**Kick-off: full-body spinner combat robot**

A combat robot team has ordered one machine for its next season. It is a full-body spinner: the outer body turns as the weapon, round a chassis that drives. We are a small machine shop building to order, and we expect one a year. We have no waterjet, and a single robot can't carry a mould or former of its own.

**Rules and size**
- At most 13.6 kg, ready to fight.
- It travels in the team's crate, 700 x 700 x 200 mm inside.

**Weapon**
- 1,850 rpm unloaded.
- At least 1 kJ stored at running speed, within 5 s of starting.
- It must catch an opponent that is only 30 mm high at its edge.
- It takes hits in return, for a whole season.

**Driving**
- At least 2 m/s, steerable while the weapon runs.
- Floor plates meet with steps of up to 2 mm.
- The arena is indoors. Dust and metal chips lie on its floor.

**Power**
- The team's chargers are for 22.2 V lithium packs with XT90 plugs.
- Allow a mean of 1,650 W over a three-minute match.

**Safety and handling**
- The weapon is held mechanically whenever the robot is carried.
- Power must be switched without a hand in the weapon's path, even if the weapon still turns.
- It must show from outside that the robot is live.
- If the radio signal is lost, drive and weapon stop.
- The battery is changed between bouts, with the weapon in place.

---

**What a match asks of the rotor**

The supply gives 1,650 W / 22.2 V = 74 A. Over 0.05 h that is 3.7 Ah, so a 6 Ah pack has reserve.

A rotor of 0.10 kg m² at 1,530 rpm (160 rad/s) stores ½ × 0.10 × 160² = 1.3 kJ. If a hit at 300 mm radius stops it, the impulse is 0.10 × 160 / 0.3 = 53 N s. No light frame takes that without bending, so the chassis must help.

**Six corners and no skin**

The weapon is a hexagonal ring, 600 mm across its corners, on six ribs. Its flats lie at 260 mm radius, so a corner stands out by 40 mm. At 1,530 rpm a corner passes every 6.5 ms, in which a robot closing at 2.4 m/s moves 16 mm. That is a real bite, without bolted teeth.

A square would bite deeper. With its flats at the same 260 mm, to clear the same chassis, its corners reach 367 mm. A rib's air drag grows with about the fourth power of its reach, so at this speed four ribs would take 4/6 × (367/300)⁴ = 1.5 times the torque of these six: 9.7 N m against 6.5. That is more than the drive's peak of 8.7 N m.

A closed dome would fan less air. A 3 mm aluminium skin over this circle weighs at least 0.28 m² × 3 mm × 2,700 kg/m³ = 2.3 kg, and needs a former. I leave the cage open. The ribs then cost an estimated 6.5 N m of drag, still to be tested.

Ring, ribs and both hub pieces are 6.35 mm 6061-T6. The ring alone weighs 1.2 kg and gives 0.076 kg m² of the inertia.

**Keeping the ribs on**

M3 screws go into a rib's 6.35 mm edge and leave 1.7 mm of metal at each side: two at the hub, one at the ring. Screws alone would take every hit in shear. So each rib has a tab at both ends, standing in a blind pocket: 18.5 mm long at the hub, 14 mm at the ring. The pockets' corner reliefs run out sideways, so that the ends bear in full.

Where a hit strains it most, near 153 mm radius, a rib is 17.8 mm deep: 6.35 × 17.8² / 6 = 335 mm³, or 84 N m at 250 MPa. I estimate the hub joint at 73 N m in its weaker direction, so the screws may go first. Sideways the rib has only 17.8 × 6.35² / 6 = 120 mm³, or 30 N m; the ring shares such a hit among all six, but thicker plate must be sized for it too.

Four polyethylene rub blocks stand 4 mm inside the ring. When the cage bends that far, they pass the push to the chassis.

**A hollow axis**

The one place where nothing sweeps is the axis. The main switch goes there, under a fixed spindle with an 8 mm bore. A 300 mm hexagon key reaches it and keeps the hand about 180 mm above the ribs. A solid rotor shaft, or a motor at the centre, would block this way.

On its back the robot hides this way, so the switch has a second socket below. The same key reaches it through an 8 mm hole in the base plate, and keeps the hand about 290 mm above that plate. Seen from there the key turns the other way, which a mark beside the hole must show; it isn't in the model yet. But with the wheels off the floor nothing holds the chassis against the rotor, so the socket turns too. The weapon must first be stopped by radio, and the key waits until chassis and cage stand still.

Two 32005 taper roller bearings, back to back, carry the rotor. I size for a tilt of about 1,000 N m, an estimate. The 42CrMo4 journal, 24.98 mm with its bore, has a section modulus of 1,514 mm³, so it sees 660 MPa. That is about the yield strength of pre-hardened bar, which would leave no reserve. So the spindle is hardened and tempered to a yield strength of 1,000 MPa, 1.5 times its 660, before its seats and thread are finished. The 0.5 mm fillet at the journal's foot more than doubles the stress there, so the life under repeated hits has to be worked out before release. With 30 mm between the bearings' middles, the same tilt puts up to 33 kN on each, about its static rating, which leaves no reserve for stiffer ribs. The bearings need a check for dents after hard bouts.

The spindle stands in a turned tower, screwed to the 5 mm base plate and fitted into the 2.5 mm top plate. The plates' middles are 53.75 mm apart, so the top plate takes 18.6 kN. Over 80 × 2.5 mm that is 93 MPa.

**A belt that may slip**

A 250 rpm/V outrunner turns 5,550 rpm at 22.2 V, and pulleys of 50 and 150 mm make that 1,850 rpm. At 65 A it gives 0.038 × 65 × 3 = 7.4 N m, about 7 after losses, just above the drag.

A toothed belt would pass each hit to the motor. An XPZ V-belt slips instead. At 150 N a run and a friction of only 0.2, the runs can differ by about 190 N, or some 14 N m at the rotor. The drive's peak is 8.7 N m, so the belt slips only at a hit. A jack screw on the belt's centre line sets the tension; the motor plate slides 11 mm in to shed the belt and 5 mm out for wear.

An 8 mm detent pin through the rotor pulley and the top plate locks the weapon.

On its back the robot hides that pin's hole, and would have to be righted with its weapon free. So a second pin, with a grip of 90 mm, goes in from below. A tube pressed into the base plate leads it past the cables and through the top plate into the pulley. Both pins fit at once: tipped up on a flat of its ring, the robot takes the upper pin before the long one is drawn. The long one can't stay in, as it stands out 12 mm under a plate that is 8 mm above the floor.

**Two wheels against the drag**

Wheels of 76 mm at 600 rpm give 2.4 m/s. The rotor's drag turns the chassis the other way: 6.5 / 0.34 m = 19 N at each tyre. At 11.5 kg and a friction of 1, each has 56 N. A yaw gyro in the receiver trims the wheels.

A wheel hung from its gearbox alone would load the shaft at a lever of 29 mm when the robot lands. An outer block with a 6001 bearing holds the far end, closes the wall and backs a rub block.

**A box made from plate**

The chassis is two plates 50 mm apart, with tabbed walls, posts and milled drive blocks between them. For one robot, laser-cut 6061 needs no tooling; pockets, seats and threads follow on router, mill or in a jig. Round parts are turned: 7075-T6 for pulley and bearing housing, 6061 for the tower and the long pin's tube. Posts are sawn from bar and faced. The battery's box, with tabs, gates and hooks in one piece, is printed in PA12.

**Current and leads**

Current runs from pack to XT90 plug, 80 A fuse, switch and distribution block, on 6 mm² leads. The weapon controller cuts off at 3.3 V a cell and the drive controller at 3.0 V, so the robot still drives when its weapon has stopped. Every lead stays on the chassis; none crosses a joint. A lamp in the top plate shows live power through the open cage. A second one, sunk into the base plate, shows it when the robot lies on its back.

**Building and servicing**

The long pin's tube and the electrics go on the base plate first, then tower, spindle, drives, bearings, battery box and walls, and then the top plate. Weapon motor, rotor pulley and belt follow. The cage is screwed together aside, lowered onto the pulley's neck, turned until it drops on its dowel, and fixed by six M5 screws from above.

The battery leaves from below through a hatch with four screws. Fuse and controllers are the poor spot: cage, pulley, weapon motor and top plate must come off.

**Check against the brief**

- Mass: met by estimate. The pieces add up to 11.3 kg and the leads to about 0.15 kg, so about 11.5 kg in all; to be weighed.
- Crate: met, 600 mm across and 150 mm high.
- Weapon speed: met, 1,850 rpm unloaded.
- Energy: met by calculation, 1.3 kJ. Spin-up is estimated at 3 s; to be tested.
- Low opponents: met. The ring runs 17.65 to 24 mm above the floor. When the robot rocks onto a skid, its top edge rises to about 29 mm at a corner.
- Hits for a season: missed. A full-energy hit bends the cage and may break its joints. Six spare ribs with their screws and a spare spindle go with the robot. The ribs need thicker plate and larger screws, sized by test hits; 13.6 − 11.5 = 2.1 kg is free for them and the shields. Stiffer ribs pass on more than the 1,000 N m of tilt assumed, so spindle and bearings must be checked against them before the plate is chosen.
- Drive speed: met unloaded, 2.4 m/s; to be tested under load.
- Steering with the weapon on: to be tested. At the drive's peak each tyre needs 8.7 / 0.34 = 26 N of its 56 N. On a dusty floor the driver may have to throttle the weapon; if so, the need is missed and the tyres must be changed for some with more grip.
- Floor steps: skids clear the floor by 3 mm and have a 4 mm bevel to ride up 2 mm; to be tested.
- Dust and chips: missed. A greased gap guards the rotor bearings from below, and above them a felt ring closes the gap of 0.5 mm round the spindle's nose. But the wheel notches and the motor's window are open. Wheels and motor need shields round them, whose shape and fixing have to be worked out; the motor's cooling must then be tested.
- Supply: met for voltage, plug and charge, 22.2 V, with 3.7 of 6 Ah used. The fuse isn't shown to hold: 74 A is 93% of its rating, with peaks of 120 A, so its size must be checked against its curve at the box's heat.
- Weapon lock: met, with the short pin while the robot stands on its wheels, and with the long one while it lies on its back.
- Switching and live lamp: the lamp is met, on its wheels and on its back. Switching is met on its wheels. On its back it is missed while the weapon still turns, as the chassis and its key socket then turn too; the weapon must be stopped by radio first. That stays open: a cut-off that needs no key, such as a contactor on its own radio link, has to be worked out.
- Lost signal: both controllers brake their motors; to be tested before the first spin-up.
- Battery change: met, with the weapon in place.

**Ribs, shields and cut-off to come**

The model that follows has neither the stronger ribs nor the shields. Both hold up its release, as do the missing cut-off for a robot on its back and the spindle's life, which is still to be worked out. The ribs come first, since a joint that breaks in a hit may let one fly.

design.py (build123d, millimetres) builds the pieces and their assembly, and ends with product, the parts list, where each made piece names the folder of its shop programs. Its other words: bodies: what moves as one, the first standing still; joins: how the copies of a body hold; joints: a tree, each at 0 in the pose drawn; couples: gears, screws, belts and cables; cables: drawn only; order: each copy with the way it comes from, and how far; show: about six seconds of the product at work; beside: lies by the product; in_place: wound, tied or threaded where it sits; yearly: how many are made in a year; spec: the ratings, loads, sizes and flows of such a product; drives: what moves each axis. Part 1 of 2:

FILE: design.py
"""Full-body spinner combat robot, lying on its back on the bench.

 Turned over, the cage spins just above the floor,
round a two-wheeled chassis that is a closed box. The cage is drawn as it lies; the chassis is drawn as it drives,
with heights from the arena's floor, and ON_BACK turns it over into the cage."""
import math

from build123d import *


# Cage: radii from the rotor's axis, heights from the bench
PLATE = 6.35
RIBS = 6
RING_R, RING_BORE, RING_Z = 300, 457, 126
RING_SCREW_R = 286
HUB_R, HUB_BORE, HUB_Z = 54, 55, 33
HUB_SCREW_R, HUB_SCREW_L = (33, 42), 20
RIB_INNER_R, RIB_TIP_R = 26, 295
RIB_BEND, RIB_SHOULDER = (172, 17), (254, 53)
RIB_WALL_R, RIB_WALL_Z, RIB_ARM_R = 249, 76, 153
STEP_R, STEP_H = 266, 5
# A tab at each end of a rib stands in a blind pocket, and takes the shear and the twist of a hit off the screws
HUB_TAB_R, HUB_TAB_H = (RIB_INNER_R, 44.5), 3.5
RING_TAB_R, RING_TAB_H = (268, 282), 4
TAB_PLAY, POCKET_W, POCKET_CUTTER = 0.3, 6.6, 2.5
HUB_THREAD, RING_THREAD = 12.5, 7  # depths of the M3 threads in the ribs' edges
NECK_SCREW_R = 17  # six M5 screws draw the hub plate onto the rotor pulley
KEY_HOLE_D = 15  # the main switch's key goes in on the axis, where nothing sweeps

# Metric threads, and dowels to ISO 2338
PITCH = {3: 0.5, 4: 0.7, 5: 0.8, 12: 1, 25: 1.5}
CLEAR = {3: 3.4, 4: 4.5, 5: 5.5}
SINK_D = 11.2  # ISO 10642 M5 head
LEAD_IN = 0.5
DOWEL_D, DOWEL_L, DOWEL_DRILL, DOWEL_REAM, DOWEL_CLEAR = 4, 10, 3.8, 3.98, 4.2

# Chassis: heights from the arena's floor
FLOOR_Z = 150  # that floor above the bench; it leaves 17.65 under the ring
BASE_Z, BASE_T, DECK_T = 8, 5, 2.5
BASE_TIP, BASE_TIP_W, CORNER_R = 201, 112, 12
POST_D, POST_H, POST_THREAD = 12, 50, 13
BAY_Z = BASE_Z + BASE_T
DECK_Z = BAY_Z + POST_H
DECK_TOP = DECK_Z + DECK_T
DECK_POSTS = [(62, -170), (-62, -170)]
WALL_R, WALL_L, WALL_T = 175, 200, 4  # four slanting walls, tabbed into both plates
WALL_TAB_L, WALL_TAB_H, WALL_TAB_SPAN = 40, 4, 120
END_R, END_L, END_TAB_L = 196, 102, 50  # outer faces of the two end walls and the two axle blocks
LUG_W = 30  # an end wall's lug stands through the top plate; at the motor's end it takes the jack screw
SKID_D, SKID_H, SKID_Y, SKID_RECESS, SKID_BEVEL = 30, 5, 178, 1, 4  # the skids clear the floor by 3
RUB_R, RUB_W, RUB_T = RING_BORE / 2 - 4, 60, 15
RUB_SCREW_SPAN, RUB_GRIP, RUB_BORE = 40, 12, 11

# Rotor joint: two taper roller bearings 32005, back to back on a fixed, hollow spindle
TAPER_BORE, TAPER_OD, TAPER_W, TAPER_CUP_W = 25, 47, 15, 11.5
JOURNAL_D = TAPER_BORE - 0.02  # g6
CUP_SEAT_D = TAPER_OD - 0.04  # P7
SLIP = 0.04  # play of a spigot in its bore
TOWER_D, TOWER_H, TOWER_SEAT, TUNNEL_W, TUNNEL_H = 80, 55, 22, 28, 23
DECK_SEAT_D = TOWER_D + 0.1
FLANGE_D, FLANGE_T, FLANGE_SCREW_R, FLANGE_SCREW_TURNS = 62, 8, 25, (50, 90, 130)
COLLAR_D, COLLAR_H = 33, 2
SPINDLE_Z = BAY_Z + TOWER_SEAT
CONE_Z = SPINDLE_Z + FLANGE_T + COLLAR_H
HOUSING_H, HOUSING_D, HOUSING_BORE = 45, FLANGE_D - 1, 41  # it runs in the tower with a greased gap, which keeps dust out
HOUSING_FLANGE_D, HOUSING_FLANGE_T, HOUSING_FILLET, HOUSING_SCREW_R = 78, 8, 0.8, 34
HOUSING_TOP = CONE_Z + HOUSING_H
SHIM_T = 0.5
SLEEVE_BORE, SLEEVE_D, SLEEVE_L = TAPER_BORE + 0.1, 30, HOUSING_H - 2 * TAPER_W - SHIM_T
NUT_D, NUT_H = 38, 9  # KMK 5
SPINDLE_H = HOUSING_TOP + NUT_H + 0.5 - SPINDLE_Z
RELIEF_D, RELIEF_W, SPINDLE_THREAD = 22.5, 3, NUT_H + 1
NOSE_D, NOSE_L, SPINDLE_BORE = KEY_HOLE_D - 1, 9.5, 8
NECK_DOWEL_R = 16

# Belt drive, 3 to 1: an XPZ V-belt in SPZ grooves to ISO 4183, which slips at a hit
BELT_W, BELT_H, BELT_PITCH_W = 9.7, 8, 8.5
GROOVE_TOP, GROOVE_H = 2, 11  # the rim above the pitch line, and the groove's depth
PULLEY_Z, PULLEY_H, PULLEY_R, PULLEY_ANGLE = 85, 14, 75, 38
PINION_R, PINION_ANGLE, PINION_HUB_D, PINION_HUB_L = 25, 34, 28, 8
PULLEY_D = 2 * (PULLEY_R + GROOVE_TOP)
PULLEY_DISH_D, PULLEY_PILOT_H, PULLEY_RECESS_D, PULLEY_RECESS_H = 140, 2.5, 44, 11
PULLEY_WINDOW_R, PULLEY_WINDOW_D = 52, 20
PULLEY_SEAT = HOUSING_TOP - PULLEY_Z
PULLEY_L = FLOOR_Z - HUB_Z - PLATE - PULLEY_Z
# A felt ring round the spindle's nose, 2 thick and squeezed by the pulley, keeps dust off the bearings
FELT_D, FELT_T = 22, PULLEY_Z + PULLEY_SEAT + PULLEY_RECESS_H - SPINDLE_Z - SPINDLE_H - SLIP
MOTOR_Y = 133.4  # where the 600 belt is taut
MOTOR_D, MOTOR_L, MOTOR_BASE_T, MOTOR_STACK, MOTOR_SCREW_R = 63, 58, 10, 30, 22
MOTOR_SHAFT_L, MOTOR_KEY_Z = 32, 20.5
MOTOR_LEADS, MOTOR_SENSOR, MOTOR_LEAD_X = (-10, -3, 4), 10, 36
MOTOR_SPACER_H, MOTOR_PLATE_T, MOTOR_PLATE_W, MOTOR_RAIL_W = 10, 8, 44, 18
MOTOR_Z = DECK_TOP + MOTOR_SPACER_H
MOTOR_POST_SPAN = (104, 52)
MOTOR_IN, MOTOR_OUT = 11, 5  # the motor slides so far in to shed the belt, and so far out as the belt wears
WINDOW_W, NOTCH_X, NOTCH_W = 68, 66, 38  # the top plate's window for the motor, and the notch for its leads
# An M4 screw on the belt's centre line draws the motor plate out, until 10 N press a run in by 2: that is 150 N a run
JACK_Y, JACK_W, JACK_THREAD = 38, 16, 17
JACK_Z = MOTOR_Z + MOTOR_PLATE_T / 2

# Weapon lock: a detent pin 8 x 35 goes from above through the rotor pulley and the top plate
# It stays in while the robot is carried and armed; then the switch's key hooks its ring and draws it.
LOCK_R, LOCK_D, LOCK_GRIP, LOCK_TIP = 60.5, 8, 35, 8.5
LOCK_HOLE_D, LOCK_SEAT_D, LOCK_SEAT_H = 8.15, 13, 1.5
LOCK_HEAD_D, LOCK_HEAD_T, LOCK_EYE_Z, LOCK_RING_D, LOCK_WIRE = 12, 2.5, 8.6, 25, 1.8
LOCK_AT = (0, LOCK_R)
# When the robot lies on its back, a longer pin goes in from below, through a tube that stands in both plates
LONG_GRIP, LOCK_TUBE_D, LOCK_TUBE_L = 90, 12, BASE_T + POST_H + DECK_T
LOCK_TUBE_SEAT_D = LOCK_TUBE_D - 0.03  # it is pressed into the base plate

# Shafts with their keys to DIN 6885: diameter, key, depth in the shaft, depth in the hub. Each motor has a centring boss
WHEEL_SHAFT, MOTOR_SHAFT = (12, 4, 2.5, 1.8), (10, 3, 1.8, 1.4)
SHAFT_D, KEY_L, BOSS_D, BOSS_H = WHEEL_SHAFT[0], 16, 22, 3

# Wheel drives
TRACK, WHEEL_D, WHEEL_W, WHEEL_HEX = 340, 76, 22, 24
WHEEL_NOTCH_X, WHEEL_NOTCH_W = 156, 66  # open outward: with its axle block off, a tyre slides out
BLOCK_T, BLOCK_GAP, BLOCK_EDGE, MOUNT_L = 10, 35, 9, 62
AXLE_BLOCK_X = END_R - BLOCK_T
MOUNT_X = AXLE_BLOCK_X - BLOCK_GAP - BLOCK_T
GEARBOX_D, GEARBOX_L, GEARBOX_SCREW_R, CAN_D, CAN_L = 38, 40, 15, 36, 57
CAN_POLES, CAN_SOCKET_Y = (4, 11), 23
BALL_OD, BALL_W, BALL_RING_D, BALL_SHOULDER_D = 28, 8, 17, 24  # bearing 6001
BALL_SEAT_D = BALL_OD - 0.02  # N7
NAVE_FLANGE_D, NAVE_FLANGE_T = 36, 3
NAVE_L, NAVE_X = NAVE_FLANGE_T + WHEEL_W, TRACK / 2 - WHEEL_W / 2 - NAVE_FLANGE_T
WHEEL_WASHER = (13, 37, 3)  # ISO 7093
CLIP_X, CLIP_GROOVE_D, CLIP_T = NAVE_X + NAVE_L + WHEEL_WASHER[2] + 0.1, 11.5, 1  # DIN 471

# The battery's box, and its hatch in the base plate
BATTERY_AT, BATTERY, BATTERY_POLES, BATTERY_POLE_Z = (0, -112), (158, 59, 44), (0, -11), 38
PAD_T, PAD_ROOM, PAD_W, PAD_SPAN = 4, 3, 18, 34  # foam on all six sides, squeezed by a quarter
BOX_L, BOX_W, BOX_END, BOX_SIDE = BATTERY[0] + 2 * PAD_ROOM, BATTERY[1] + 2 * PAD_ROOM, 12, 5
BOX_TAB_SPAN, BOX_PLAY, BOX_GATE_W, BOX_GATE_H = 90, 0.5, 20, 45
BOX_GATE_Y = sum(BATTERY_POLES) / 2
HOOK_PITCH, HOOK, HOOK_SLOT = 70, (8, 5.5, 8), (3, 5)
HATCH_X, HATCH_CUT, HATCH_SCREW_SPAN = (-96, 142), 48, 46
INSERT_D, INSERT_L = 6, 8

# Electrics: places on the base plate, sizes of the cases and spans of their screws
EAR_T, EAR_W = 3, 8
FEED_D, LEAD_D = 5, 2.5
CLIP_BAND, CLIP_LUG = 1.2, 4.5  # a clip's screw stands that far beside its cable
POLE, POLE_Z, STUB, LOW_POLE_Z = 5.5, 7, 3, CLIP_BAND + FEED_D / 2
SOCKET_AT, SOCKET, SOCKET_SPAN, PLUG_L, PLUG_NOSE = (117, -69), (18, 22, 14), 32, 14, (8, 19, 9)
FUSE_AT, FUSE, FUSE_SPAN, FUSE_POLE_Z = (20, -56), (76, 28, 22), 90, 11  # room for the 41 mm fuse and both ring lugs
SWITCH, SWITCH_SCREW_SPAN = (36, 26, 20), (22, 14)
BUS_Y, BUS_POLE, TERMINAL_Z, BUS_TAP_X = 64, 6, 15, -12
BUS_AT, BUS, BUS_SPAN = (0, BUS_Y), (40, 26, 22), 36
DRIVER_AT, DRIVER, DRIVER_SPAN, DRIVER_OUTS = (-112, BUS_Y), (56, 52, 22), 62, (14, 21)
ESC_AT, ESC, ESC_SPAN, ESC_OUTS, ESC_SIGNAL_X = (118, 66), (78, 36, 26), 46, (-34, -26, -18, -11), 16
RECEIVER_AT, RECEIVER, TAPE_T = (-124, -66), (26, 40, 14), 1
CHANNELS, SIGNAL_Z, AERIAL, AERIAL_H, AERIAL_HOLE_D = (-3, 3), 3, (-9, -16), 86, 6
BOARD_AT, BOARD, BOARD_HOLES, SPACER_H = (-82, 118), (40, 42, 1.6), (32, 34), 6
BOARD_PLUGS, PLUG_PITCH = {"supply": (0, 15), "radio": (-13, -4), "lamp": (0, -15), "base lamp": (13, 6)}, 2.5  # JST XH
RADIO_PITCH = 2  # JST PH: the receiver's 5 V has a plug of its own kind, which mates with nothing at the battery's voltage
LAMP_AT, LAMP_D, LAMP_L, LAMP_BEZEL, LENS_D = (-74, 151), 12, 24, 2, 9
LAMP_NUT = (17, 4)  # across flats, height
LAMP_LOOP = [(-97, 118), (-107, 128)]  # corners of the slack in the lamp's leads
BASE_LAMP_AT, BASE_LAMP_SINK_D, BASE_LAMP_SINK_H = (-115, 112), 17, 3  # a second lamp, sunk into the base plate's underside
FEED_X, RETURN_X, FEED_Y = 60, 71, 30
FEED_CLIPS = [((-FEED_X, -FEED_Y), 180), ((FEED_X, FEED_Y), 180), ((RETURN_X, FEED_Y), 0), ((95, -FEED_Y), 90)]  # place, side of the screw
RADIO_Y = BATTERY_AT[1] + BOX_W / 2 + BOX_SIDE + HOOK_SLOT[0] / 2
PAIR_X, PAIR_Y, PAIR_D = 26, 83, 8  # two clips keep the left gearmotor's leads off the weapon motor's bell

LOW = (Align.CENTER, Align.CENTER, Align.MIN)
HIGH = (Align.CENTER, Align.CENTER, Align.MAX)
CENTRE = (0, 0)


def toward(radius, degrees, at=CENTRE):
    return at[0] + radius * math.cos(math.radians(degrees)), at[1] + radius * math.sin(math.radians(degrees))


def polar(radius, count=RIBS, start=0):
    return [toward(radius, start + 360 * k / count) for k in range(count)]


def pair(at, dx=0, dy=0):
    return [(at[0] + s * dx / 2, at[1] + s * dy / 2) for s in (1, -1)]


def corners(at, dx, dy):
    return [p for q in pair(at, dx=dx) for p in pair(q, dy=dy)]


def octagon(tip, width):
    quarter = [(tip, width / 2), (width / 2, tip)]
    half = quarter + [(-x, y) for x, y in quarter[::-1]]
    return half + [(-x, -y) for x, y in half]


# Hole patterns that two pieces share
HUB_SCREWS = [p for r in HUB_SCREW_R for p in polar(r)]
NECK_SCREWS = polar(NECK_SCREW_R, start=30)
HOUSING_SCREWS = polar(HOUSING_SCREW_R, start=30)
NECK_DOWEL, HOUSING_DOWEL = (NECK_DOWEL_R, 0), (HOUSING_SCREW_R, 0)
HUB_DOWEL = (-NECK_DOWEL_R, 0)  # the same dowel, seen from the cage
LOCK_HOLES = polar(LOCK_R, start=30)
LONG_LOCK_AT = toward(LOCK_R, -30)  # a third of a turn from the upper pin, so that both fit at once
FLANGE_SCREWS = [p for turn in FLANGE_SCREW_TURNS for p in polar(FLANGE_SCREW_R, 2, turn)]
MOTOR_SCREWS = polar(MOTOR_SCREW_R, 4, 45)
MOTOR_POSTS = corners((0, MOTOR_Y), *MOTOR_POST_SPAN)
GEARBOX_SCREWS = polar(GEARBOX_SCREW_R, 4, 45)
POSTS = DECK_POSTS + MOTOR_POSTS
MOUNT_SCREWS = corners(CENTRE, 2 * MOUNT_X + BLOCK_T, MOUNT_L - 2 * BLOCK_EDGE)
AXLE_SCREWS = corners(CENTRE, 2 * AXLE_BLOCK_X + BLOCK_T, END_L - 2 * BLOCK_EDGE)
DECK_SCREWS = DECK_POSTS + MOUNT_SCREWS + AXLE_SCREWS
SKIDS = pair(CENTRE, dy=2 * SKID_Y)
BASE_SINKS = FLANGE_SCREWS + POSTS + MOUNT_SCREWS
BOX_TABS = corners(CENTRE, BOX_TAB_SPAN, BOX_W + BOX_SIDE)
HATCH_SCREWS = corners(CENTRE, BOX_L + BOX_END, HATCH_SCREW_SPAN)
UNIT_SCREWS = (pair(CENTRE, *SWITCH_SCREW_SPAN) + pair(SOCKET_AT, dx=SOCKET_SPAN) + pair(FUSE_AT, dx=FUSE_SPAN)
               + pair(BUS_AT, dy=BUS_SPAN) + pair(DRIVER_AT, dy=DRIVER_SPAN) + pair(ESC_AT, dy=ESC_SPAN))
BOARD_CORNERS = corners(CENTRE, *BOARD_HOLES)
BOARD_SCREWS = corners(BOARD_AT, *BOARD_HOLES)
CLIP_SCREWS = [toward(FEED_D / 2 + CLIP_LUG, side, at) for at, side in FEED_CLIPS] + pair((0, PAIR_Y + PAIR_D / 2 + CLIP_LUG), dx=2 * PAIR_X)
BASE_TAPS = UNIT_SCREWS + BOARD_SCREWS + CLIP_SCREWS


def drilled(size, depth):
    """How deep the tap drill goes for a blind thread of that depth."""
    return depth + 3 * PITCH[size]


def tapped(size, depth):
    """A blind tapped hole, down from each of the current locations."""
    Cylinder(size / 2, depth, align=HIGH, mode=Mode.SUBTRACT)
    Cylinder((size - PITCH[size]) / 2, drilled(size, depth), align=HIGH, mode=Mode.SUBTRACT)


def dowel_seat():
    """A blind reamed hole for half of a dowel, down from the current location."""
    Cylinder(DOWEL_REAM / 2, DOWEL_L / 2, align=HIGH, mode=Mode.SUBTRACT)
    Cylinder(DOWEL_DRILL / 2, DOWEL_L / 2 + 1, align=HIGH, mode=Mode.SUBTRACT)


def rims(part, diameter, *heights):
    """The round edges of that diameter at those heights."""
    return [e for e in part.edges().filter_by(GeomType.CIRCLE)
            if abs(2 * e.radius - diameter) < 1e-3 and any(abs(e.arc_center.Z - z) < 1e-3 for z in heights)]



def tab_pockets(near, far):
    """The pockets for six tabs; the cutter runs out sideways at each corner, so that the ends bear in full."""
    length = far - near + TAB_PLAY
    with BuildSketch() as pockets:
        with PolarLocations((near + far) / 2, RIBS):
            Rectangle(length, POCKET_W)
            with GridLocations(length - POCKET_CUTTER, POCKET_W, 2, 2):
                Circle(POCKET_CUTTER / 2)
    return pockets.sketch


def make_ring():
    with BuildPart() as ring:
        with BuildSketch() as outline:
            RegularPolygon(RING_R, RIBS)
            fillet(outline.vertices(), 1)
            Circle(RING_BORE / 2, mode=Mode.SUBTRACT)
        extrude(amount=PLATE)
        with PolarLocations(RING_SCREW_R, RIBS):
            Hole(CLEAR[3] / 2)
        extrude(tab_pockets(*RING_TAB_R), amount=RING_TAB_H + TAB_PLAY, mode=Mode.SUBTRACT)
    return ring.part


RIB_THREADS = [(r, HUB_Z + HUB_TAB_H, HUB_THREAD) for r in HUB_SCREW_R] + [(RING_SCREW_R, RING_Z, RING_THREAD)]


def make_rib():
    """Lies flat: x is the radius and y the height. The hub screws draw its inner tab onto the floor of the pocket."""
    arm = HUB_Z - TAB_PLAY
    with BuildPart() as rib:
        with BuildSketch() as outline:
            Polygon((RIB_INNER_R, 0), RIB_BEND, RIB_SHOULDER, (RIB_TIP_R, RING_Z), (STEP_R, RING_Z), (STEP_R, RING_Z - STEP_H),
                    (RIB_WALL_R, RING_Z - STEP_H), (RIB_WALL_R, RIB_WALL_Z), (RIB_ARM_R, arm), (RIB_INNER_R, arm), align=None)
            for (near, far), foot, top in ((HUB_TAB_R, arm, HUB_Z + HUB_TAB_H), (RING_TAB_R, RING_Z, RING_Z + RING_TAB_H)):
                with Locations((near, foot)):
                    Rectangle(far - near, top - foot, align=Align.MIN)
                chamfer(outline.vertices().filter_by_position(Axis.Y, top - 0.1, top + 0.1), LEAD_IN)
        extrude(amount=PLATE / 2, both=True)
        for r, z, depth in RIB_THREADS:
            with Locations(Plane((r, z, 0), z_dir=(0, 1, 0))):
                tapped(3, depth)
    return rib.part


def make_hub_plate():
    with BuildPart() as plate:
        with BuildSketch():
            RegularPolygon(HUB_R, RIBS, rotation=30)
            Circle(KEY_HOLE_D / 2, mode=Mode.SUBTRACT)
        extrude(amount=PLATE)
        extrude(tab_pockets(*HUB_TAB_R), amount=HUB_TAB_H, mode=Mode.SUBTRACT)
        with Locations(*HUB_SCREWS):
            Hole(CLEAR[3] / 2)
        with Locations(*NECK_SCREWS):
            Hole(CLEAR[5] / 2)
        with Locations(HUB_DOWEL):
            Hole(DOWEL_CLEAR / 2)
    return plate.part


def make_hub_ring():
    with BuildPart() as ring:
        with BuildSketch():
            RegularPolygon(HUB_R, RIBS, rotation=30)
            Circle(HUB_BORE / 2, mode=Mode.SUBTRACT)
        extrude(amount=PLATE)
        chamfer(rims(ring, HUB_BORE, PLATE), LEAD_IN)
        with Locations(*HUB_SCREWS):
            Hole(CLEAR[3] / 2)
    return ring.part


# The rotor joint

def flank(above, angle):
    """Half the width of a V-groove or its belt, so far above the pitch line."""
    return BELT_PITCH_W / 2 + above * math.tan(math.radians(angle / 2))


def vee(plane, radius, angle, top, depth):
    """The section of a V-groove or its belt, whose pitch line lies at that radius."""
    with BuildSketch(plane) as section:
        Polygon(*[(radius + r, PULLEY_H / 2 + s * flank(r, angle)) for r, s in ((top, -1), (top, 1), (top - depth, 1), (top - depth, -1))], align=None)
    return section.sketch


def make_rotor_pulley():
    """Its neck fills the hub ring and carries the cage; its dish sits on the bearing housing. Any of six holes takes the lock pin."""
    with BuildPart() as pulley:
        Cylinder(PULLEY_D / 2, PULLEY_H, align=LOW)
        Cylinder((HUB_BORE - SLIP) / 2, PULLEY_L, align=LOW)
        Cylinder(PULLEY_DISH_D / 2, PULLEY_SEAT - PULLEY_PILOT_H, align=LOW, mode=Mode.SUBTRACT)
        Cylinder(HOUSING_FLANGE_D / 2, PULLEY_SEAT, align=LOW, mode=Mode.SUBTRACT)
        Cylinder(PULLEY_RECESS_D / 2, PULLEY_SEAT + PULLEY_RECESS_H, align=LOW, mode=Mode.SUBTRACT)
        Hole(KEY_HOLE_D / 2)
        fillet(rims(pulley, HUB_BORE - SLIP, PULLEY_H), 1)
        chamfer(rims(pulley, HUB_BORE - SLIP, PULLEY_L) + rims(pulley, PULLEY_D, 0, PULLEY_H)
                + rims(pulley, PULLEY_DISH_D, 0) + rims(pulley, HOUSING_FLANGE_D, PULLEY_SEAT - PULLEY_PILOT_H), LEAD_IN)
        revolve(vee(Plane.XZ, PULLEY_R, PULLEY_ANGLE, GROOVE_TOP, GROOVE_H), Axis.Z, mode=Mode.SUBTRACT)
        with Locations(*HOUSING_SCREWS):
            Hole(CLEAR[5] / 2)
        with Locations(HOUSING_DOWEL):
            Hole(DOWEL_CLEAR / 2)
        with Locations(*NECK_SCREWS):
            Hole(5 / 2)
        with Locations((*NECK_DOWEL, PULLEY_L)):
            dowel_seat()
        with PolarLocations(PULLEY_WINDOW_R, RIBS):
            Hole(PULLEY_WINDOW_D / 2)
        with Locations(*[(x, y, PULLEY_H) for x, y in LOCK_HOLES]):
            CounterBoreHole(LOCK_HOLE_D / 2, LOCK_SEAT_D / 2, LOCK_SEAT_H)
    return pulley.part


def make_bearing_housing():
    with BuildPart() as housing:
        Cylinder(HOUSING_D / 2, HOUSING_H, align=LOW)
        with Locations((0, 0, HOUSING_H)):
            Cylinder((HOUSING_FLANGE_D - SLIP) / 2, HOUSING_FLANGE_T, align=HIGH)
            Cylinder(CUP_SEAT_D / 2, TAPER_W, align=HIGH, mode=Mode.SUBTRACT)
        Cylinder(CUP_SEAT_D / 2, TAPER_W, align=LOW, mode=Mode.SUBTRACT)
        Hole(HOUSING_BORE / 2)
        fillet(rims(housing, HOUSING_D, HOUSING_H - HOUSING_FLANGE_T), HOUSING_FILLET)
        chamfer(rims(housing, CUP_SEAT_D, 0, HOUSING_H) + rims(housing, HOUSING_D, 0)
                + rims(housing, HOUSING_FLANGE_D - SLIP, HOUSING_H, HOUSING_H - HOUSING_FLANGE_T), LEAD_IN)
        with Locations(*HOUSING_SCREWS):
            Hole(5 / 2)
        with Locations((*HOUSING_DOWEL, HOUSING_H)):
            dowel_seat()
    return housing.part


def make_tower():
    """Carries the spindle over the main switch. It stands on the base plate and fits the top plate, so that both take the rotor's tilt."""
    with BuildPart() as tower:
        Cylinder(TOWER_D / 2, TOWER_H, align=LOW)
        with Locations((0, 0, TOWER_SEAT)):
            Cylinder(FLANGE_D / 2, TOWER_H, align=LOW, mode=Mode.SUBTRACT)
        chamfer(rims(tower, TOWER_D, 0, TOWER_H) + rims(tower, FLANGE_D, TOWER_H), LEAD_IN)
        Box(TOWER_D, TUNNEL_W, TUNNEL_H, align=LOW, mode=Mode.SUBTRACT)
        with Locations(*FLANGE_SCREWS):
            Hole(CLEAR[5] / 2)
    return tower.part


def make_spindle():
    """Flange, journal for both cones, an M25 x 1.5 thread for their nut, and a nose that leads the switch's key past the turning pulley.
    Hardened and tempered to a yield strength of 1000 MPa."""
    with BuildPart() as spindle:
        Cylinder((FLANGE_D - SLIP) / 2, FLANGE_T, align=LOW)
        Cylinder(COLLAR_D / 2, FLANGE_T + COLLAR_H, align=LOW)
        Cylinder(JOURNAL_D / 2, SPINDLE_H, align=LOW)
        Cylinder(NOSE_D / 2, SPINDLE_H + NOSE_L, align=LOW)
        with BuildSketch(Plane.XY.offset(SPINDLE_H - SPINDLE_THREAD)):
            Circle(JOURNAL_D / 2)
            Circle(RELIEF_D / 2, mode=Mode.SUBTRACT)
        extrude(amount=-RELIEF_W, mode=Mode.SUBTRACT)
        Hole(SPINDLE_BORE / 2)
        fillet(rims(spindle, COLLAR_D, FLANGE_T), 1)
        fillet(rims(spindle, JOURNAL_D, FLANGE_T + COLLAR_H), 0.5)
        chamfer(rims(spindle, JOURNAL_D, SPINDLE_H) + rims(spindle, SPINDLE_BORE, SPINDLE_H + NOSE_L), 1.2)
        chamfer(rims(spindle, NOSE_D, SPINDLE_H + NOSE_L) + rims(spindle, FLANGE_D - SLIP, 0, FLANGE_T) + rims(spindle, COLLAR_D, FLANGE_T + COLLAR_H), LEAD_IN)
        with Locations(*FLANGE_SCREWS):
            Hole(5 / 2)
    return spindle.part


def make_cone_spacer():
    """The nut draws both greased cones up solid against it and its shims. Two 32005 need 15.0 to 15.7 between their cones:
    the spacer is short of the least, and shims of 0.5 to 1.2 in all are picked until the bearings turn freely without play."""
    with BuildPart() as spacer:
        Cylinder(SLEEVE_D / 2, SLEEVE_L, align=LOW)
        Hole(SLEEVE_BORE / 2)
        chamfer(rims(spacer, SLEEVE_BORE, 0, SLEEVE_L), LEAD_IN)
    return spacer.part


def make_taper_cup():
    with BuildPart() as cup:
        Cylinder(TAPER_OD / 2, TAPER_CUP_W, align=LOW)
        fillet(rims(cup, TAPER_OD, 0), 0.6)
        Cone(18.75, 22.05, TAPER_CUP_W, align=LOW, mode=Mode.SUBTRACT)
    return cup.part


def make_taper_cone():
    # The inner ring, with its rollers as one band
    with BuildPart() as cone:
        with BuildSketch(Plane.XZ):
            Polygon((TAPER_BORE / 2, 0), (15, 0), (15, 2), (18.9, 1), (21.9, 11.4), (18.2, 12.4), (18.2, TAPER_W), (TAPER_BORE / 2, TAPER_W), align=None)
        revolve(axis=Axis.Z)
        fillet(rims(cone, TAPER_BORE, TAPER_W), 0.6)
    return cone.part


def make_spindle_nut():
    with BuildPart() as nut:
        with BuildSketch():
            Circle(NUT_D / 2)
            Circle(TAPER_BORE / 2, mode=Mode.SUBTRACT)
            with PolarLocations(NUT_D / 2, 4):
                Rectangle(4, 5, mode=Mode.SUBTRACT)
        extrude(amount=NUT_H)
    return nut.part


def make_lock_pin(grip=LOCK_GRIP):
    """Its head seats on z = 0; its sprung ball stands out under the top plate, or the long pin's over the pulley, and lets go at about 25 N."""
    with BuildPart() as pin:
        Cylinder(LOCK_D / 2, LOCK_EYE_Z + 3, align=LOW)
        Box(LOCK_D / 2, LOCK_D, LOCK_EYE_Z + 3, align=LOW, mode=Mode.INTERSECT)
        Cylinder(LOCK_HEAD_D / 2, LOCK_HEAD_T, align=LOW)
        Cylinder(LOCK_D / 2, grip + LOCK_TIP, align=HIGH)
        chamfer(rims(pin, LOCK_D, -grip - LOCK_TIP), 1.2)
        with Locations(Plane((0, 0, LOCK_EYE_Z), z_dir=(1, 0, 0))):
            Cylinder(LOCK_WIRE / 2 + 0.5, LOCK_D, mode=Mode.SUBTRACT)
        with Locations((LOCK_D / 2 - 0.85, 0, -grip - 1.5)):
            Sphere(1.5)
    return pin.part


def make_lock_tube():
    """Leads the long pin from the base plate's underside through the top plate, and keeps chips out of the box."""
    with BuildPart() as tube:
        Cylinder(LOCK_TUBE_D / 2, LOCK_TUBE_L, align=LOW)
        Hole(LOCK_HOLE_D / 2)
        chamfer(rims(tube, LOCK_HOLE_D, 0) + rims(tube, LOCK_TUBE_D, 0, LOCK_TUBE_L), LEAD_IN)
    return tube.part


def make_lock_ring():
    radius = (LOCK_RING_D - LOCK_WIRE) / 2
    with BuildPart() as ring:
        with Locations(Location((0, 0, LOCK_EYE_Z + radius), (90, 0, 0))):
            Torus(radius, LOCK_WIRE / 2)
    return ring.part


# The weapon drive

MOTOR_SLOT_L, MOTOR_SLOT_Y = MOTOR_IN + MOTOR_OUT, (MOTOR_IN - MOTOR_OUT) / 2
MOTOR_SLOTS = corners((0, MOTOR_SLOT_Y), *MOTOR_POST_SPAN)


def make_motor_plate():
    """Slides on its four spacers as the jack screw draws it out, and is then clamped on them."""
    with BuildPart() as plate:
        with BuildSketch() as outline:
            Rectangle(MOTOR_POST_SPAN[0], MOTOR_PLATE_W)
            Rectangle(JACK_W, JACK_Y, align=(Align.CENTER, Align.MIN))
            with Locations(*pair((0, MOTOR_SLOT_Y), dx=MOTOR_POST_SPAN[0])):
                Rectangle(MOTOR_RAIL_W, MOTOR_POST_SPAN[1] + MOTOR_SLOT_L + MOTOR_RAIL_W)
            fillet(outline.vertices(), 4)
            Circle(BOSS_D / 2, mode=Mode.SUBTRACT)
            with Locations(*MOTOR_SLOTS):
                SlotCenterToCenter(MOTOR_SLOT_L, CLEAR[5], rotation=90, mode=Mode.SUBTRACT)
        extrude(amount=MOTOR_PLATE_T)
        with Locations(*[(x, y, MOTOR_PLATE_T) for x, y in MOTOR_SCREWS]):
            CounterSinkHole(CLEAR[5] / 2, SINK_D / 2, counter_sink_angle=90)
        with Locations(Plane((0, JACK_Y, MOTOR_PLATE_T / 2), z_dir=(0, 1, 0))):
            tapped(4, JACK_THREAD)
    return plate.part


def keyseat(shaft, z):
    """The seat of a parallel key, in a shaft along z."""
    d, key, seat, _ = shaft
    with BuildSketch(Plane.YZ.offset(d / 2 - seat)) as slot:
        with Locations((0, z)):
            SlotOverall(KEY_L, key, rotation=90)
    return slot.sketch


def keyway(shaft):
    d, key, _, way = shaft
    with BuildSketch() as slot:
        Rectangle(d / 2 + way, key, align=(Align.MIN, Align.CENTER))
    return slot.sketch


def make_weapon_stator():
    """Mounting face on z = 0: base, bearing tube, twelve teeth with their windings, and the outlet of the leads."""
    with BuildPart() as stator:
        Cylinder(MOTOR_D / 2, MOTOR_BASE_T, align=HIGH)
        Cylinder((BOSS_D - SLIP) / 2, BOSS_H, align=LOW)
        Cylinder(18, MOTOR_L - 5, align=HIGH)
        with BuildSketch(Plane.XY.offset(-MOTOR_BASE_T - 2)):
            with PolarLocations(21.5, 12):
                Rectangle(9, 8.5)
        extrude(amount=-MOTOR_STACK - 10)
        with Locations((MOTOR_LEAD_X, 0, -MOTOR_BASE_T / 2)):
            Box(8, 27, 8, align=(Align.MAX, Align.CENTER, Align.CENTER))
        Hole(MOTOR_SHAFT[0] / 2 + 0.05)
        with Locations(*MOTOR_SCREWS):
            Cylinder(5 / 2, MOTOR_BASE_T - 1, align=HIGH, mode=Mode.SUBTRACT)
    return stator.part


def make_weapon_bell():
    with BuildPart() as bell:
        with Locations((0, 0, -MOTOR_L)):
            Cylinder(MOTOR_D / 2, MOTOR_L - MOTOR_BASE_T - 1, align=LOW)
        chamfer(rims(bell, MOTOR_D, -MOTOR_L), 2)
        Cylinder(27, MOTOR_L - 4, align=HIGH, mode=Mode.SUBTRACT)
        with PolarLocations(18, 6):
            Hole(5.5)
        with Locations((0, 0, -MOTOR_L)):
            Cylinder(MOTOR_SHAFT[0] / 2, MOTOR_L + MOTOR_SHAFT_L, align=LOW)
        chamfer(rims(bell, MOTOR_SHAFT[0], MOTOR_SHAFT_L), LEAD_IN)
        extrude(keyseat(MOTOR_SHAFT, MOTOR_KEY_Z), amount=MOTOR_SHAFT[2], mode=Mode.SUBTRACT)
    return bell.part


def make_key(width):
    with BuildPart() as key:
        with BuildSketch():
            SlotOverall(KEY_L, width)
        extrude(amount=width)
        chamfer(key.faces().sort_by(Axis.Z)[0].edges() + key.faces().sort_by(Axis.Z)[-1].edges(), 0.2)
    return key.part


SET_SCREW_Z = PULLEY_H + PINION_HUB_L / 2


def make_motor_pulley():
    with BuildPart() as pulley:
        Cylinder(PINION_R + GROOVE_TOP, PULLEY_H, align=LOW)
        Cylinder(PINION_HUB_D / 2, PULLEY_H + PINION_HUB_L, align=LOW)
        revolve(vee(Plane.XZ, PINION_R, PINION_ANGLE, GROOVE_TOP, GROOVE_H), Axis.Z, mode=Mode.SUBTRACT)
        Hole(MOTOR_SHAFT[0] / 2)
        extrude(keyway(MOTOR_SHAFT), amount=PULLEY_H + PINION_HUB_L, mode=Mode.SUBTRACT)
        with Locations(Plane((0, 0, SET_SCREW_Z), z_dir=(0, 1, 0))):
            Cylinder(5 / 2, PINION_HUB_D, align=LOW, mode=Mode.SUBTRACT)
    return pulley.part


def make_belt():
    slant = math.degrees(math.asin((PULLEY_R - PINION_R) / MOTOR_Y))
    big = [toward(PULLEY_R, turn) for turn in (180 - slant, 270, slant)]
    small = [toward(PINION_R, turn, (0, MOTOR_Y)) for turn in (slant, 90, 180 - slant)]
    top = (BELT_W - BELT_PITCH_W) / 2 / math.tan(math.radians(PULLEY_ANGLE / 2))
    with BuildPart() as belt:
        with BuildLine() as pitch_line:
            Line(big[2], small[0])
            ThreePointArc(*small)
            Line(small[2], big[0])
            ThreePointArc(*big)
        sweep(vee(Plane.XZ.rotated((0, 0, slant)), PULLEY_R, PULLEY_ANGLE, top, BELT_H), pitch_line.wire())
    return belt.part


# The chassis

def plate_outline():
    """What base plate and top plate share: the outline, the wheels' notches, and the slots for the slanting walls and the battery's box."""
    with BuildSketch() as outline:
        Polygon(*octagon(BASE_TIP, BASE_TIP_W), align=None)
        fillet(outline.vertices(), CORNER_R)
        with PolarLocations(WHEEL_NOTCH_X, 2):
            RectangleRounded(WHEEL_D, WHEEL_NOTCH_W, 3, align=(Align.MIN, Align.CENTER), mode=Mode.SUBTRACT)
        with PolarLocations(WALL_R, 4, 45), GridLocations(0, WALL_TAB_SPAN, 1, 2):
            Rectangle(WALL_T + TAB_PLAY, WALL_TAB_L + TAB_PLAY, mode=Mode.SUBTRACT)
        with Locations(BATTERY_AT), Locations(*BOX_TABS):
            Rectangle(WALL_TAB_L + BOX_PLAY, BOX_SIDE + BOX_PLAY, mode=Mode.SUBTRACT)
    return outline.sketch


def hatch_outline(play=0):
    """About the battery's middle; it reaches on past the box, under the battery's plug."""
    with BuildSketch() as outline:
        with Locations((sum(HATCH_X) / 2, 0)):
            Rectangle(HATCH_X[1] - HATCH_X[0], BOX_W)
        chamfer(outline.vertices().group_by(Axis.X)[-1].sort_by(Axis.Y)[0], HATCH_CUT)
        fillet(outline.vertices(), 3)
        if play:
            offset(amount=-play)
    return outline.sketch


def make_base_plate():
    """Its countersinks face the floor, at z = 0."""
    with BuildPart() as base:
        with BuildSketch():
            add(plate_outline())
            with PolarLocations(END_R - PLATE / 2, 2, 90):
                Rectangle(PLATE + TAB_PLAY, END_TAB_L + TAB_PLAY, mode=Mode.SUBTRACT)
            with Locations(BATTERY_AT):
                add(hatch_outline(), mode=Mode.SUBTRACT)
        extrude(amount=BASE_T)
        with Locations(*[Plane((x, y, 0), z_dir=(0, 0, -1)) for x, y in BASE_SINKS]):
            CounterSinkHole(CLEAR[5] / 2, SINK_D / 2, counter_sink_angle=90)
        with Locations(*SKIDS, *AXLE_SCREWS):  # plain holes let each axle block find its place on the shaft
            Hole(CLEAR[5] / 2)
        Hole(SPINDLE_BORE / 2)  # for the switch's key, when the robot lies on its back
        with Locations(LONG_LOCK_AT):
            Hole(LOCK_TUBE_SEAT_D / 2)
        with Locations(Plane((*BASE_LAMP_AT, 0), z_dir=(0, 0, -1))):
            CounterBoreHole(LAMP_D / 2 + 0.1, BASE_LAMP_SINK_D / 2, BASE_LAMP_SINK_H)
        with Locations(*BASE_TAPS):
            Hole(3 / 2)
    return base.part


def make_top_plate():
    """Closes the box and stays the tower; it goes on over the bearing housing, before the pulley."""
    with BuildPart() as deck:
        with BuildSketch():
            add(plate_outline())
            with PolarLocations(END_R - PLATE / 2, 2, 90):
                Rectangle(PLATE + TAB_PLAY, LUG_W + TAB_PLAY, mode=Mode.SUBTRACT)
        extrude(amount=DECK_T)
        with BuildSketch(Plane((0, MOTOR_Y, 0))) as window:
            with Locations((0, -MOTOR_SLOT_Y)):
                SlotCenterToCenter(MOTOR_SLOT_L, WINDOW_W, rotation=90)
            Rectangle(NOTCH_X, NOTCH_W, align=(Align.MIN, Align.CENTER))
            fillet([v for v in window.vertices() if math.isclose(abs(v.Y), NOTCH_W / 2)], 6)
        extrude(amount=DECK_T, mode=Mode.SUBTRACT)
        Hole(DECK_SEAT_D / 2)
        with Locations(*DECK_SCREWS, *MOTOR_POSTS):
            Hole(CLEAR[5] / 2)
        with Locations(LONG_LOCK_AT):
            Hole(LOCK_TUBE_D / 2 + 0.1)
        with Locations(LOCK_AT):
            Hole(LOCK_HOLE_D / 2)
        with Locations(LAMP_AT):
            Hole(LAMP_D / 2 + 0.1)
        with Locations(RECEIVER_AT), Locations(AERIAL):
            Hole(AERIAL_HOLE_D / 2)
    return deck.part


def make_side_wall():
    """Lies flat, about its middle: x is its length and y its height."""
    with BuildPart() as wall:
        with BuildSketch() as outline:
            Rectangle(WALL_L, POST_H)
            with GridLocations(WALL_TAB_SPAN, 0, 2, 1):
                Rectangle(WALL_TAB_L, POST_H + 2 * WALL_TAB_H)
            chamfer(outline.vertices().group_by(Axis.Y)[0] + outline.vertices().group_by(Axis.Y)[-1], 2 * LEAD_IN)
        extrude(amount=WALL_T / 2, both=True)
    return wall.part


RUB_SCREWS, JACK_AT = pair((0, RUB_T / 2), dx=RUB_SCREW_SPAN), (0, JACK_Z - BAY_Z)


def make_end_wall():
    """Lies flat: y is the height above the base plate. It backs a rub block."""
    with BuildPart() as wall:
        with BuildSketch() as outline:
            Rectangle(END_L, POST_H, align=(Align.CENTER, Align.MIN))
            Rectangle(END_TAB_L, WALL_TAB_H, align=(Align.CENTER, Align.MAX))
            Rectangle(LUG_W, JACK_AT[1] + BLOCK_EDGE, align=(Align.CENTER, Align.MIN))
            chamfer(outline.vertices().group_by(Axis.Y)[0], 2 * LEAD_IN)
            fillet(outline.vertices().group_by(Axis.Y)[-1], BLOCK_EDGE)
        extrude(amount=PLATE)
        with Locations(*RUB_SCREWS):
            Hole(5 / 2)
        with Locations(JACK_AT):
            Hole(CLEAR[4] / 2)
    return wall.part


def make_post():
    with BuildPart() as post:
        Cylinder(POST_D / 2, POST_H, align=LOW)
        chamfer(post.edges().filter_by(GeomType.CIRCLE), LEAD_IN)
        with Locations(Plane.XY.offset(POST_H), -Plane.XY):
            tapped(5, POST_THREAD)
    return post.part


def make_skid():
    with BuildPart() as skid:
        Cylinder(SKID_D / 2, SKID_H, align=LOW)
        chamfer(rims(skid, SKID_D, SKID_H), SKID_BEVEL)
        with Locations((0, 0, SKID_H)):
            Cylinder(6, SKID_RECESS - (6 - SINK_D / 2), align=HIGH, mode=Mode.SUBTRACT)
        with Locations((0, 0, SKID_H - SKID_RECESS + (6 - SINK_D / 2))):
            CounterSinkHole(CLEAR[5] / 2, 6, counter_sink_angle=90)
    return skid.part


def make_rub_block():
    """Stands 4 inside the ring. When a hit bends the cage, it passes the ring's push to the wall at its back. The rotor's axis is at the origin."""
    with BuildPart() as block:
        with BuildSketch() as outline:
            Circle(RUB_R)
            with Locations((END_R, 0)):
                Rectangle(RUB_R, RUB_W, align=(Align.MIN, Align.CENTER), mode=Mode.INTERSECT)
            fillet(outline.vertices().group_by(Axis.X)[-1], 3)
        extrude(amount=RUB_T)
        with Locations(*[Plane((RUB_R, y, z), z_dir=(1, 0, 0)) for y, z in RUB_SCREWS]):
            CounterBoreHole(CLEAR[5] / 2, RUB_BORE / 2, RUB_R - END_R - RUB_GRIP)
    return block.part


def make_battery_box():
    """Stands round the battery, tabbed into both plates. The leads leave by one gate, and a finger goes in by the other."""
    with BuildPart() as box:
        with BuildSketch():
            RectangleRounded(BOX_L + 2 * BOX_END, BOX_W + 2 * BOX_SIDE, 3)
            Rectangle(BOX_L, BOX_W, mode=Mode.SUBTRACT)
        extrude(amount=POST_H)
        with Locations(*[(x, y, POST_H / 2) for x, y in BOX_TABS]):
            Box(WALL_TAB_L, BOX_SIDE, POST_H + 2 * WALL_TAB_H)
        chamfer(box.edges().group_by(Axis.Z)[0] + box.edges().group_by(Axis.Z)[-1], 2 * LEAD_IN)
        with Locations((0, BOX_GATE_Y)):
            Box(BOX_L + 2 * BOX_END, BOX_GATE_W, BOX_GATE_H, align=LOW, mode=Mode.SUBTRACT)
        with Locations(*HATCH_SCREWS):
            Cylinder(INSERT_D / 2, INSERT_L + 2, align=LOW, mode=Mode.SUBTRACT)
        with Locations((0, BOX_W / 2 + BOX_SIDE, POST_H)), GridLocations(HOOK_PITCH, 0, 3, 1):  # hooks for a radio lead, closed by the top plate
            Box(*HOOK, align=(Align.CENTER, Align.MIN, Align.MAX))
            Box(HOOK[0], *HOOK_SLOT, align=(Align.CENTER, Align.MIN, Align.MAX), mode=Mode.SUBTRACT)
    return box.part


def make_battery_hatch():
    """Lies flush in the base plate, and is screwed to the box's ends. Its countersinks face the floor, at z = 0."""
    with BuildPart() as hatch:
        extrude(hatch_outline(TAB_PLAY), amount=BASE_T)
        with Locations(*[Plane((x, y, 0), z_dir=(0, 0, -1)) for x, y in HATCH_SCREWS]):
            CounterSinkHole(CLEAR[5] / 2, SINK_D / 2, counter_sink_angle=90)
    return hatch.part


def make_battery_pad():
    """Two lie under the battery, two over it, and one at each side."""
    with BuildPart() as pad:
        with BuildSketch():
            RectangleRounded(BATTERY[0] - 8, PAD_W, 4)
        extrude(amount=PAD_T / 2, both=True)
    return pad.part


def make_end_pad():
    """Lines an end of the box, round its gate. Lies flat: y is the height above the base plate."""
    with BuildPart() as pad:
        with BuildSketch():
            Rectangle(BATTERY[1], POST_H - TAB_PLAY, align=(Align.CENTER, Align.MIN))
            with Locations((BOX_GATE_Y, 0)):
                Rectangle(BOX_GATE_W, BOX_GATE_H, align=(Align.CENTER, Align.MIN), mode=Mode.SUBTRACT)
        extrude(amount=PAD_T / 2, both=True)
    return pad.part


# The wheel drives: z runs outward along the axle

AXLE_BLOCK_TAPS = [(WHEEL_D / 2 - BAY_Z - z, y) for y, z in RUB_SCREWS]


def block_blank(length):
    """Stands between base plate and top plate."""
    with BuildPart() as block:
        Box(POST_H, length, BLOCK_T, align=LOW)
        with Locations(*[Plane((x, y, BLOCK_T / 2), z_dir=(x, 0, 0)) for x, y in corners(CENTRE, POST_H, length - 2 * BLOCK_EDGE)]):
            tapped(5, POST_THREAD)
    return block.part


def make_gearmotor_mount():
    with BuildPart() as mount:
        add(block_blank(MOUNT_L))
        Hole(BOSS_D / 2)
        chamfer(rims(mount, BOSS_D, 0), LEAD_IN)
        with Locations(*GEARBOX_SCREWS):
            Hole(CLEAR[4] / 2)
    return mount.part


def make_axle_block():
    """Bridges the wheel's notch as a wall of the box, and backs a rub block; +x is down."""
    with BuildPart() as block:
        add(block_blank(END_L))
        Hole(BALL_SHOULDER_D / 2)
        Cylinder(BALL_SEAT_D / 2, BALL_W, align=LOW, mode=Mode.SUBTRACT)
        chamfer(rims(block, BALL_SEAT_D, 0), LEAD_IN)
        with Locations(*AXLE_BLOCK_TAPS):
            Hole(5 / 2)
    return block.part


def make_wheel_hub():
    """Its hexagon drives the tyre, which lies between its flange and a washer."""
    with BuildPart() as hub:
        with BuildSketch():
            RegularPolygon(WHEEL_HEX / 2, 6, major_radius=False)
        extrude(amount=NAVE_L)
        chamfer(hub.edges().group_by(Axis.Z)[-1], LEAD_IN)
        Cylinder(NAVE_FLANGE_D / 2, NAVE_FLANGE_T, align=LOW)
        Hole(SHAFT_D / 2)
        chamfer(rims(hub, SHAFT_D, 0), LEAD_IN)
        extrude(keyway(WHEEL_SHAFT), amount=NAVE_L, mode=Mode.SUBTRACT)
    return hub.part


def make_tyre():
    with BuildPart() as tyre:
        Cylinder(WHEEL_D / 2, WHEEL_W)
        fillet(tyre.edges().filter_by(GeomType.CIRCLE), 3)
        with BuildSketch():
            RegularPolygon(WHEEL_HEX / 2, 6, major_radius=False)
        extrude(amount=WHEEL_W, both=True, mode=Mode.SUBTRACT)
        with PolarLocations(24, 8):
            Hole(3.5)
    return tyre.part


def make_gearmotor():
    end = -GEARBOX_L - CAN_L
    with BuildPart() as motor:
        Cylinder(GEARBOX_D / 2, GEARBOX_L, align=HIGH)
        Cylinder(CAN_D / 2, -end, align=HIGH)
        chamfer(rims(motor, GEARBOX_D, 0, -GEARBOX_L) + rims(motor, CAN_D, end), 0.6)
        Cylinder((BOSS_D - SLIP) / 2, BOSS_H, align=LOW)
        with Locations((0, CAN_SOCKET_Y, end + sum(CAN_POLES) / 2)):  # keyed two-pole plug
            Box(7, 10, 13, align=(Align.CENTER, Align.MAX, Align.CENTER))
        with Locations((0, 0, BOSS_H)):
            Cylinder(7.55, 15, align=HIGH, mode=Mode.SUBTRACT)
        with Locations(*GEARBOX_SCREWS):
            Cylinder(4 / 2, 8, align=HIGH, mode=Mode.SUBTRACT)
    return motor.part


def make_gearmotor_shaft():
    with BuildPart() as shaft:
        with Locations((0, 0, BOSS_H - 15)):
            Cylinder(7.5, NAVE_X - MOUNT_X - BOSS_H + 15, align=LOW)
        Cylinder(SHAFT_D / 2, AXLE_BLOCK_X + BALL_W + 1 - MOUNT_X, align=LOW)
        chamfer(shaft.edges().group_by(Axis.Z)[-1], LEAD_IN)
        with BuildSketch(Plane.XY.offset(CLIP_X - MOUNT_X)):
            Circle(SHAFT_D / 2)
            Circle(CLIP_GROOVE_D / 2, mode=Mode.SUBTRACT)
        extrude(amount=CLIP_T + 0.1, mode=Mode.SUBTRACT)
        extrude(keyseat(WHEEL_SHAFT, TRACK / 2 - MOUNT_X), amount=WHEEL_SHAFT[2], mode=Mode.SUBTRACT)
    return shaft.part


def make_circlip():
    with BuildPart() as clip:
        with BuildSketch():
            Circle(CLIP_GROOVE_D / 2 + 1.8)
            with Locations(*pair((-7.3, 0), dy=4.6)):
                Circle(1.7)
                Circle(0.85, mode=Mode.SUBTRACT)
            Circle(CLIP_GROOVE_D / 2, mode=Mode.SUBTRACT)
            Rectangle(SHAFT_D, 1.4, align=(Align.MAX, Align.CENTER), mode=Mode.SUBTRACT)
        extrude(amount=CLIP_T)
    return clip.part

def make_sleeve(bore, outside, height):
    """Bearing rings, washers, shims and spacers."""
    with BuildPart() as sleeve:
        Cylinder(outside / 2, height, align=LOW)
        Hole(bore / 2)
    return sleeve.part


# The electrics

def cased(size, span, turn=90):
    """A bought unit's case, standing on z = 0 between two screw ears."""
    with BuildPart() as case:
        Box(*size, align=LOW)
        fillet(case.edges().filter_by(Axis.Z), 2)
        with BuildSketch():
            SlotCenterToCenter(span, EAR_W, rotation=turn)
            with PolarLocations(span / 2, 2, turn):
                Circle(CLEAR[3] / 2, mode=Mode.SUBTRACT)
        extrude(amount=EAR_T)
    return case.part


def terminals(x, ys, z, d=FEED_D + 2):
    """Wire terminals on the case's wall at x."""
    with Locations(*[Plane((x, y, z), z_dir=(x, 0, 0)) for y in ys]):
        Cylinder(d / 2, STUB, align=LOW)


def fins(size, count):
    """Grooves between the cooling fins on a case's top."""
    with Locations((0, 0, size[2])), GridLocations(size[0] / (count + 1), 0, count, 1):
        Box(size[0] / (count + 1) / 2, size[1], 4, align=HIGH, mode=Mode.SUBTRACT)


def make_battery():
    with BuildPart() as pack:
        Box(*BATTERY, align=LOW)
        fillet(pack.edges(), 2)
        terminals(BATTERY[0] / 2, BATTERY_POLES, BATTERY_POLE_Z)
    return pack.part


def make_battery_socket():
    with BuildPart() as socket:
        add(cased(SOCKET, SOCKET_SPAN))
        terminals(-SOCKET[0] / 2, (POLE, -POLE), POLE_Z)
        with Locations((SOCKET[0] / 2, 0, POLE_Z)):
            Box(*PLUG_NOSE, align=(Align.MAX, Align.CENTER, Align.CENTER), mode=Mode.SUBTRACT)
    return socket.part


def make_battery_plug():
    with BuildPart() as plug:
        Box(*PLUG_NOSE, align=(Align.MAX, Align.CENTER, Align.CENTER))
        Box(PLUG_L, SOCKET[1] - 1, SOCKET[2] - 3, align=(Align.MIN, Align.CENTER, Align.CENTER))
        terminals(PLUG_L, (POLE, -POLE), 0)
    return plug.part


def make_main_switch():
    """Lies under the spindle. A 4 mm hexagon key, 300 long, reaches it down the axis, whether the cage stands or turns.
    When the robot lies on its back, the key reaches a second socket through the base plate."""
    with BuildPart() as switch:
        Box(*SWITCH, align=LOW)
        fillet(switch.edges().filter_by(Axis.Z), 2)
        for x, _ in pair(CENTRE, dx=SWITCH[0]):
            terminals(x, (0,), LOW_POLE_Z)
        with Locations(*[(x, y, SWITCH[2]) for x, y in pair(CENTRE, *SWITCH_SCREW_SPAN)]):
            CounterBoreHole(CLEAR[3] / 2, 6.5 / 2, SWITCH[2] - EAR_T)
        hex_socket(SWITCH[2], 4, 5)
        hex_socket(5, 4, 5)
    return switch.part


def make_fuse_holder():
    with BuildPart() as holder:
        add(cased(FUSE, FUSE_SPAN, 0))
        for x, _ in pair(CENTRE, dx=FUSE[0]):
            terminals(x, (0,), FUSE_POLE_Z)
        with Locations((0, 0, FUSE[2])):  # lid
            Box(FUSE[0] - 6, FUSE[1] - 4, 2, align=LOW)
    return holder.part


def make_distribution_block():
    with BuildPart() as block:
        add(cased(BUS, BUS_SPAN))
        terminals(BUS[0] / 2, (BUS_POLE, -BUS_POLE), LOW_POLE_Z)
        for x, _ in pair(CENTRE, dx=BUS[0]):
            terminals(x, (BUS_POLE, -BUS_POLE), TERMINAL_Z)
        with Locations((0, 0, BUS[2])), GridLocations(abs(BUS_TAP_X), 2 * BUS_POLE, 3, 2):  # clamping screws
            Cylinder(3, 2, align=LOW)
    return block.part


def make_drive_controller():
    with BuildPart() as driver:
        add(cased(DRIVER, DRIVER_SPAN))
        fins(DRIVER, 8)
        terminals(DRIVER[0] / 2, (BUS_POLE, -BUS_POLE), TERMINAL_Z)
        terminals(DRIVER[0] / 2, [s * y for s in (1, -1) for y in DRIVER_OUTS], TERMINAL_Z, 5.5)
        with Locations(*[(RECEIVER_AT[0] + x - DRIVER_AT[0], -DRIVER[1] / 2, SIGNAL_Z) for x in CHANNELS]):  # radio leads' plugs
            Box(4, 2 * STUB, 4)
    return driver.part


def make_weapon_controller():
    with BuildPart() as esc:
        add(cased(ESC, ESC_SPAN))
        fins(ESC, 11)
        terminals(-ESC[0] / 2, [BUS_Y + s * BUS_POLE - ESC_AT[1] for s in (1, -1)], TERMINAL_Z)
        with Locations(*[Plane((x, ESC[1] / 2, TERMINAL_Z), z_dir=(0, 1, 0)) for x in ESC_OUTS]):  # three phases and the Hall sensors
            Cylinder(3, STUB, align=LOW)
        with Locations((ESC_SIGNAL_X, -ESC[1] / 2, SIGNAL_Z)):  # radio lead's plug
            Box(8, 2 * STUB, 4)
    return esc.part


def make_receiver():
    with BuildPart() as receiver:
        Box(*RECEIVER, align=LOW)
        fillet(receiver.edges().filter_by(Axis.Z), 2)
        with Locations(*[(x, RECEIVER[1] / 2, SIGNAL_Z) for x in CHANNELS]):  # plugs of the radio leads, and of the supply
            Box(4, 2 * STUB, 4)
        with Locations((RECEIVER[0] / 2, RADIO_Y - RECEIVER_AT[1], SIGNAL_Z)):
            Box(2 * STUB, 4, 4)
        with Locations((0, 0, RECEIVER[2])):
            Box(3, 8, STUB, align=LOW)
        with Locations(AERIAL):  # in a tube, which stands out of the metal box
            Cylinder(1.5, AERIAL_H, align=LOW)
    return receiver.part


def make_foam_tape():
    with BuildPart() as tape:
        Box(RECEIVER[0] - 2, RECEIVER[1] - 2, TAPE_T, align=LOW)
    return tape.part


def make_regulator_board():
    with BuildPart() as board:
        with BuildSketch():
            Rectangle(BOARD[0], BOARD[1])
        extrude(amount=BOARD[2])
        with Locations(*BOARD_CORNERS):
            Hole(3.2 / 2)
    return board.part


def make_lamp():
    with BuildPart() as lamp:
        Cylinder(LAMP_D / 2, LAMP_L, align=HIGH)
        Cylinder(8, LAMP_BEZEL, align=LOW)
        Cylinder(LENS_D / 2, LAMP_BEZEL + 2, align=LOW)
        fillet(lamp.edges().group_by(Axis.Z)[-1], 1.8)
    return lamp.part


def make_cable_clip(d):
    """A P-clip round a cable that runs along y; its screw is at +x."""
    with BuildPart() as clip:
        with BuildSketch(Plane.XZ):
            Rectangle(d / 2 + CLIP_LUG + 4, EAR_T, align=Align.MIN)
            with Locations((0, d / 2 + CLIP_BAND)):
                Circle(d / 2 + CLIP_BAND)
                Circle(d / 2, mode=Mode.SUBTRACT)
        extrude(amount=EAR_W / 2, both=True)
        with Locations((d / 2 + CLIP_LUG, 0)):
            Hole(CLEAR[3] / 2)
    return clip.part


# Standard fasteners. Screws in tapped metal take medium thread lock

def hex_socket(z, across, depth):
    with BuildSketch(Plane.XY.offset(z)) as socket:
        RegularPolygon(across / 2, 6, major_radius=False)
    extrude(socket.sketch, amount=-depth, mode=Mode.SUBTRACT)


def make_cap_screw(size, length):
    head, key = {3: (5.5, 2.5), 4: (7, 3), 5: (8.5, 4)}[size]
    with BuildPart() as screw:
        Cylinder(head / 2, size, align=LOW)
        chamfer(rims(screw, head, size), size / 12)
        Cylinder(size / 2, length, align=HIGH)
        hex_socket(size, key, 0.55 * size)
    return screw.part


def make_pan_screw(length):
    with BuildPart() as screw:
        Cylinder(5.6 / 2, 2.4, align=LOW)
        fillet(rims(screw, 5.6, 2.4), 1.3)
        Cylinder(3 / 2, length, align=HIGH)
        with BuildSketch(Plane.XY.offset(2.4)):  # six-lobe socket
            Circle(1)
            with PolarLocations(1.1, 6):
                Circle(0.3)
        extrude(amount=-1.2, mode=Mode.SUBTRACT)
    return screw.part


def make_button_screw(length):
    with BuildPart() as screw:
        Cylinder(9.5 / 2, 2.75, align=LOW)
        fillet(rims(screw, 9.5, 2.75), 2.3)
        Cylinder(5 / 2, length, align=HIGH)
        hex_socket(2.75, 3, 1.7)
    return screw.part


def make_countersunk_screw(length):
    with BuildPart() as screw:
        Cone(5 / 2, SINK_D / 2, (SINK_D - 5) / 2, align=HIGH)
        Cylinder(5 / 2, length, align=HIGH)
        hex_socket(0, 3, 2.2)
    return screw.part


def make_set_screw(length):
    with BuildPart() as screw:
        Cylinder(5 / 2, length, align=HIGH)
        hex_socket(0, 2.5, 2.5)
    return screw.part


def make_nut(size, across, height, collar=0):
    with BuildPart() as nut:
        with BuildSketch():
            RegularPolygon(across / 2, 6, major_radius=False)
        extrude(amount=height)
        Cylinder(across / 2 - 0.3, height + collar, align=LOW)
        Hole(size / 2)
    return nut.part


def make_dowel():
    with BuildPart() as dowel:
        Cylinder(DOWEL_D / 2, DOWEL_L, align=LOW)
        chamfer(dowel.edges().filter_by(GeomType.CIRCLE), 0.4)
    return dowel.part


def make_insert():
    with BuildPart() as insert:
        Cylinder(INSERT_D / 2, INSERT_L, align=HIGH)
        Hole(5 / 2)
    return insert.part
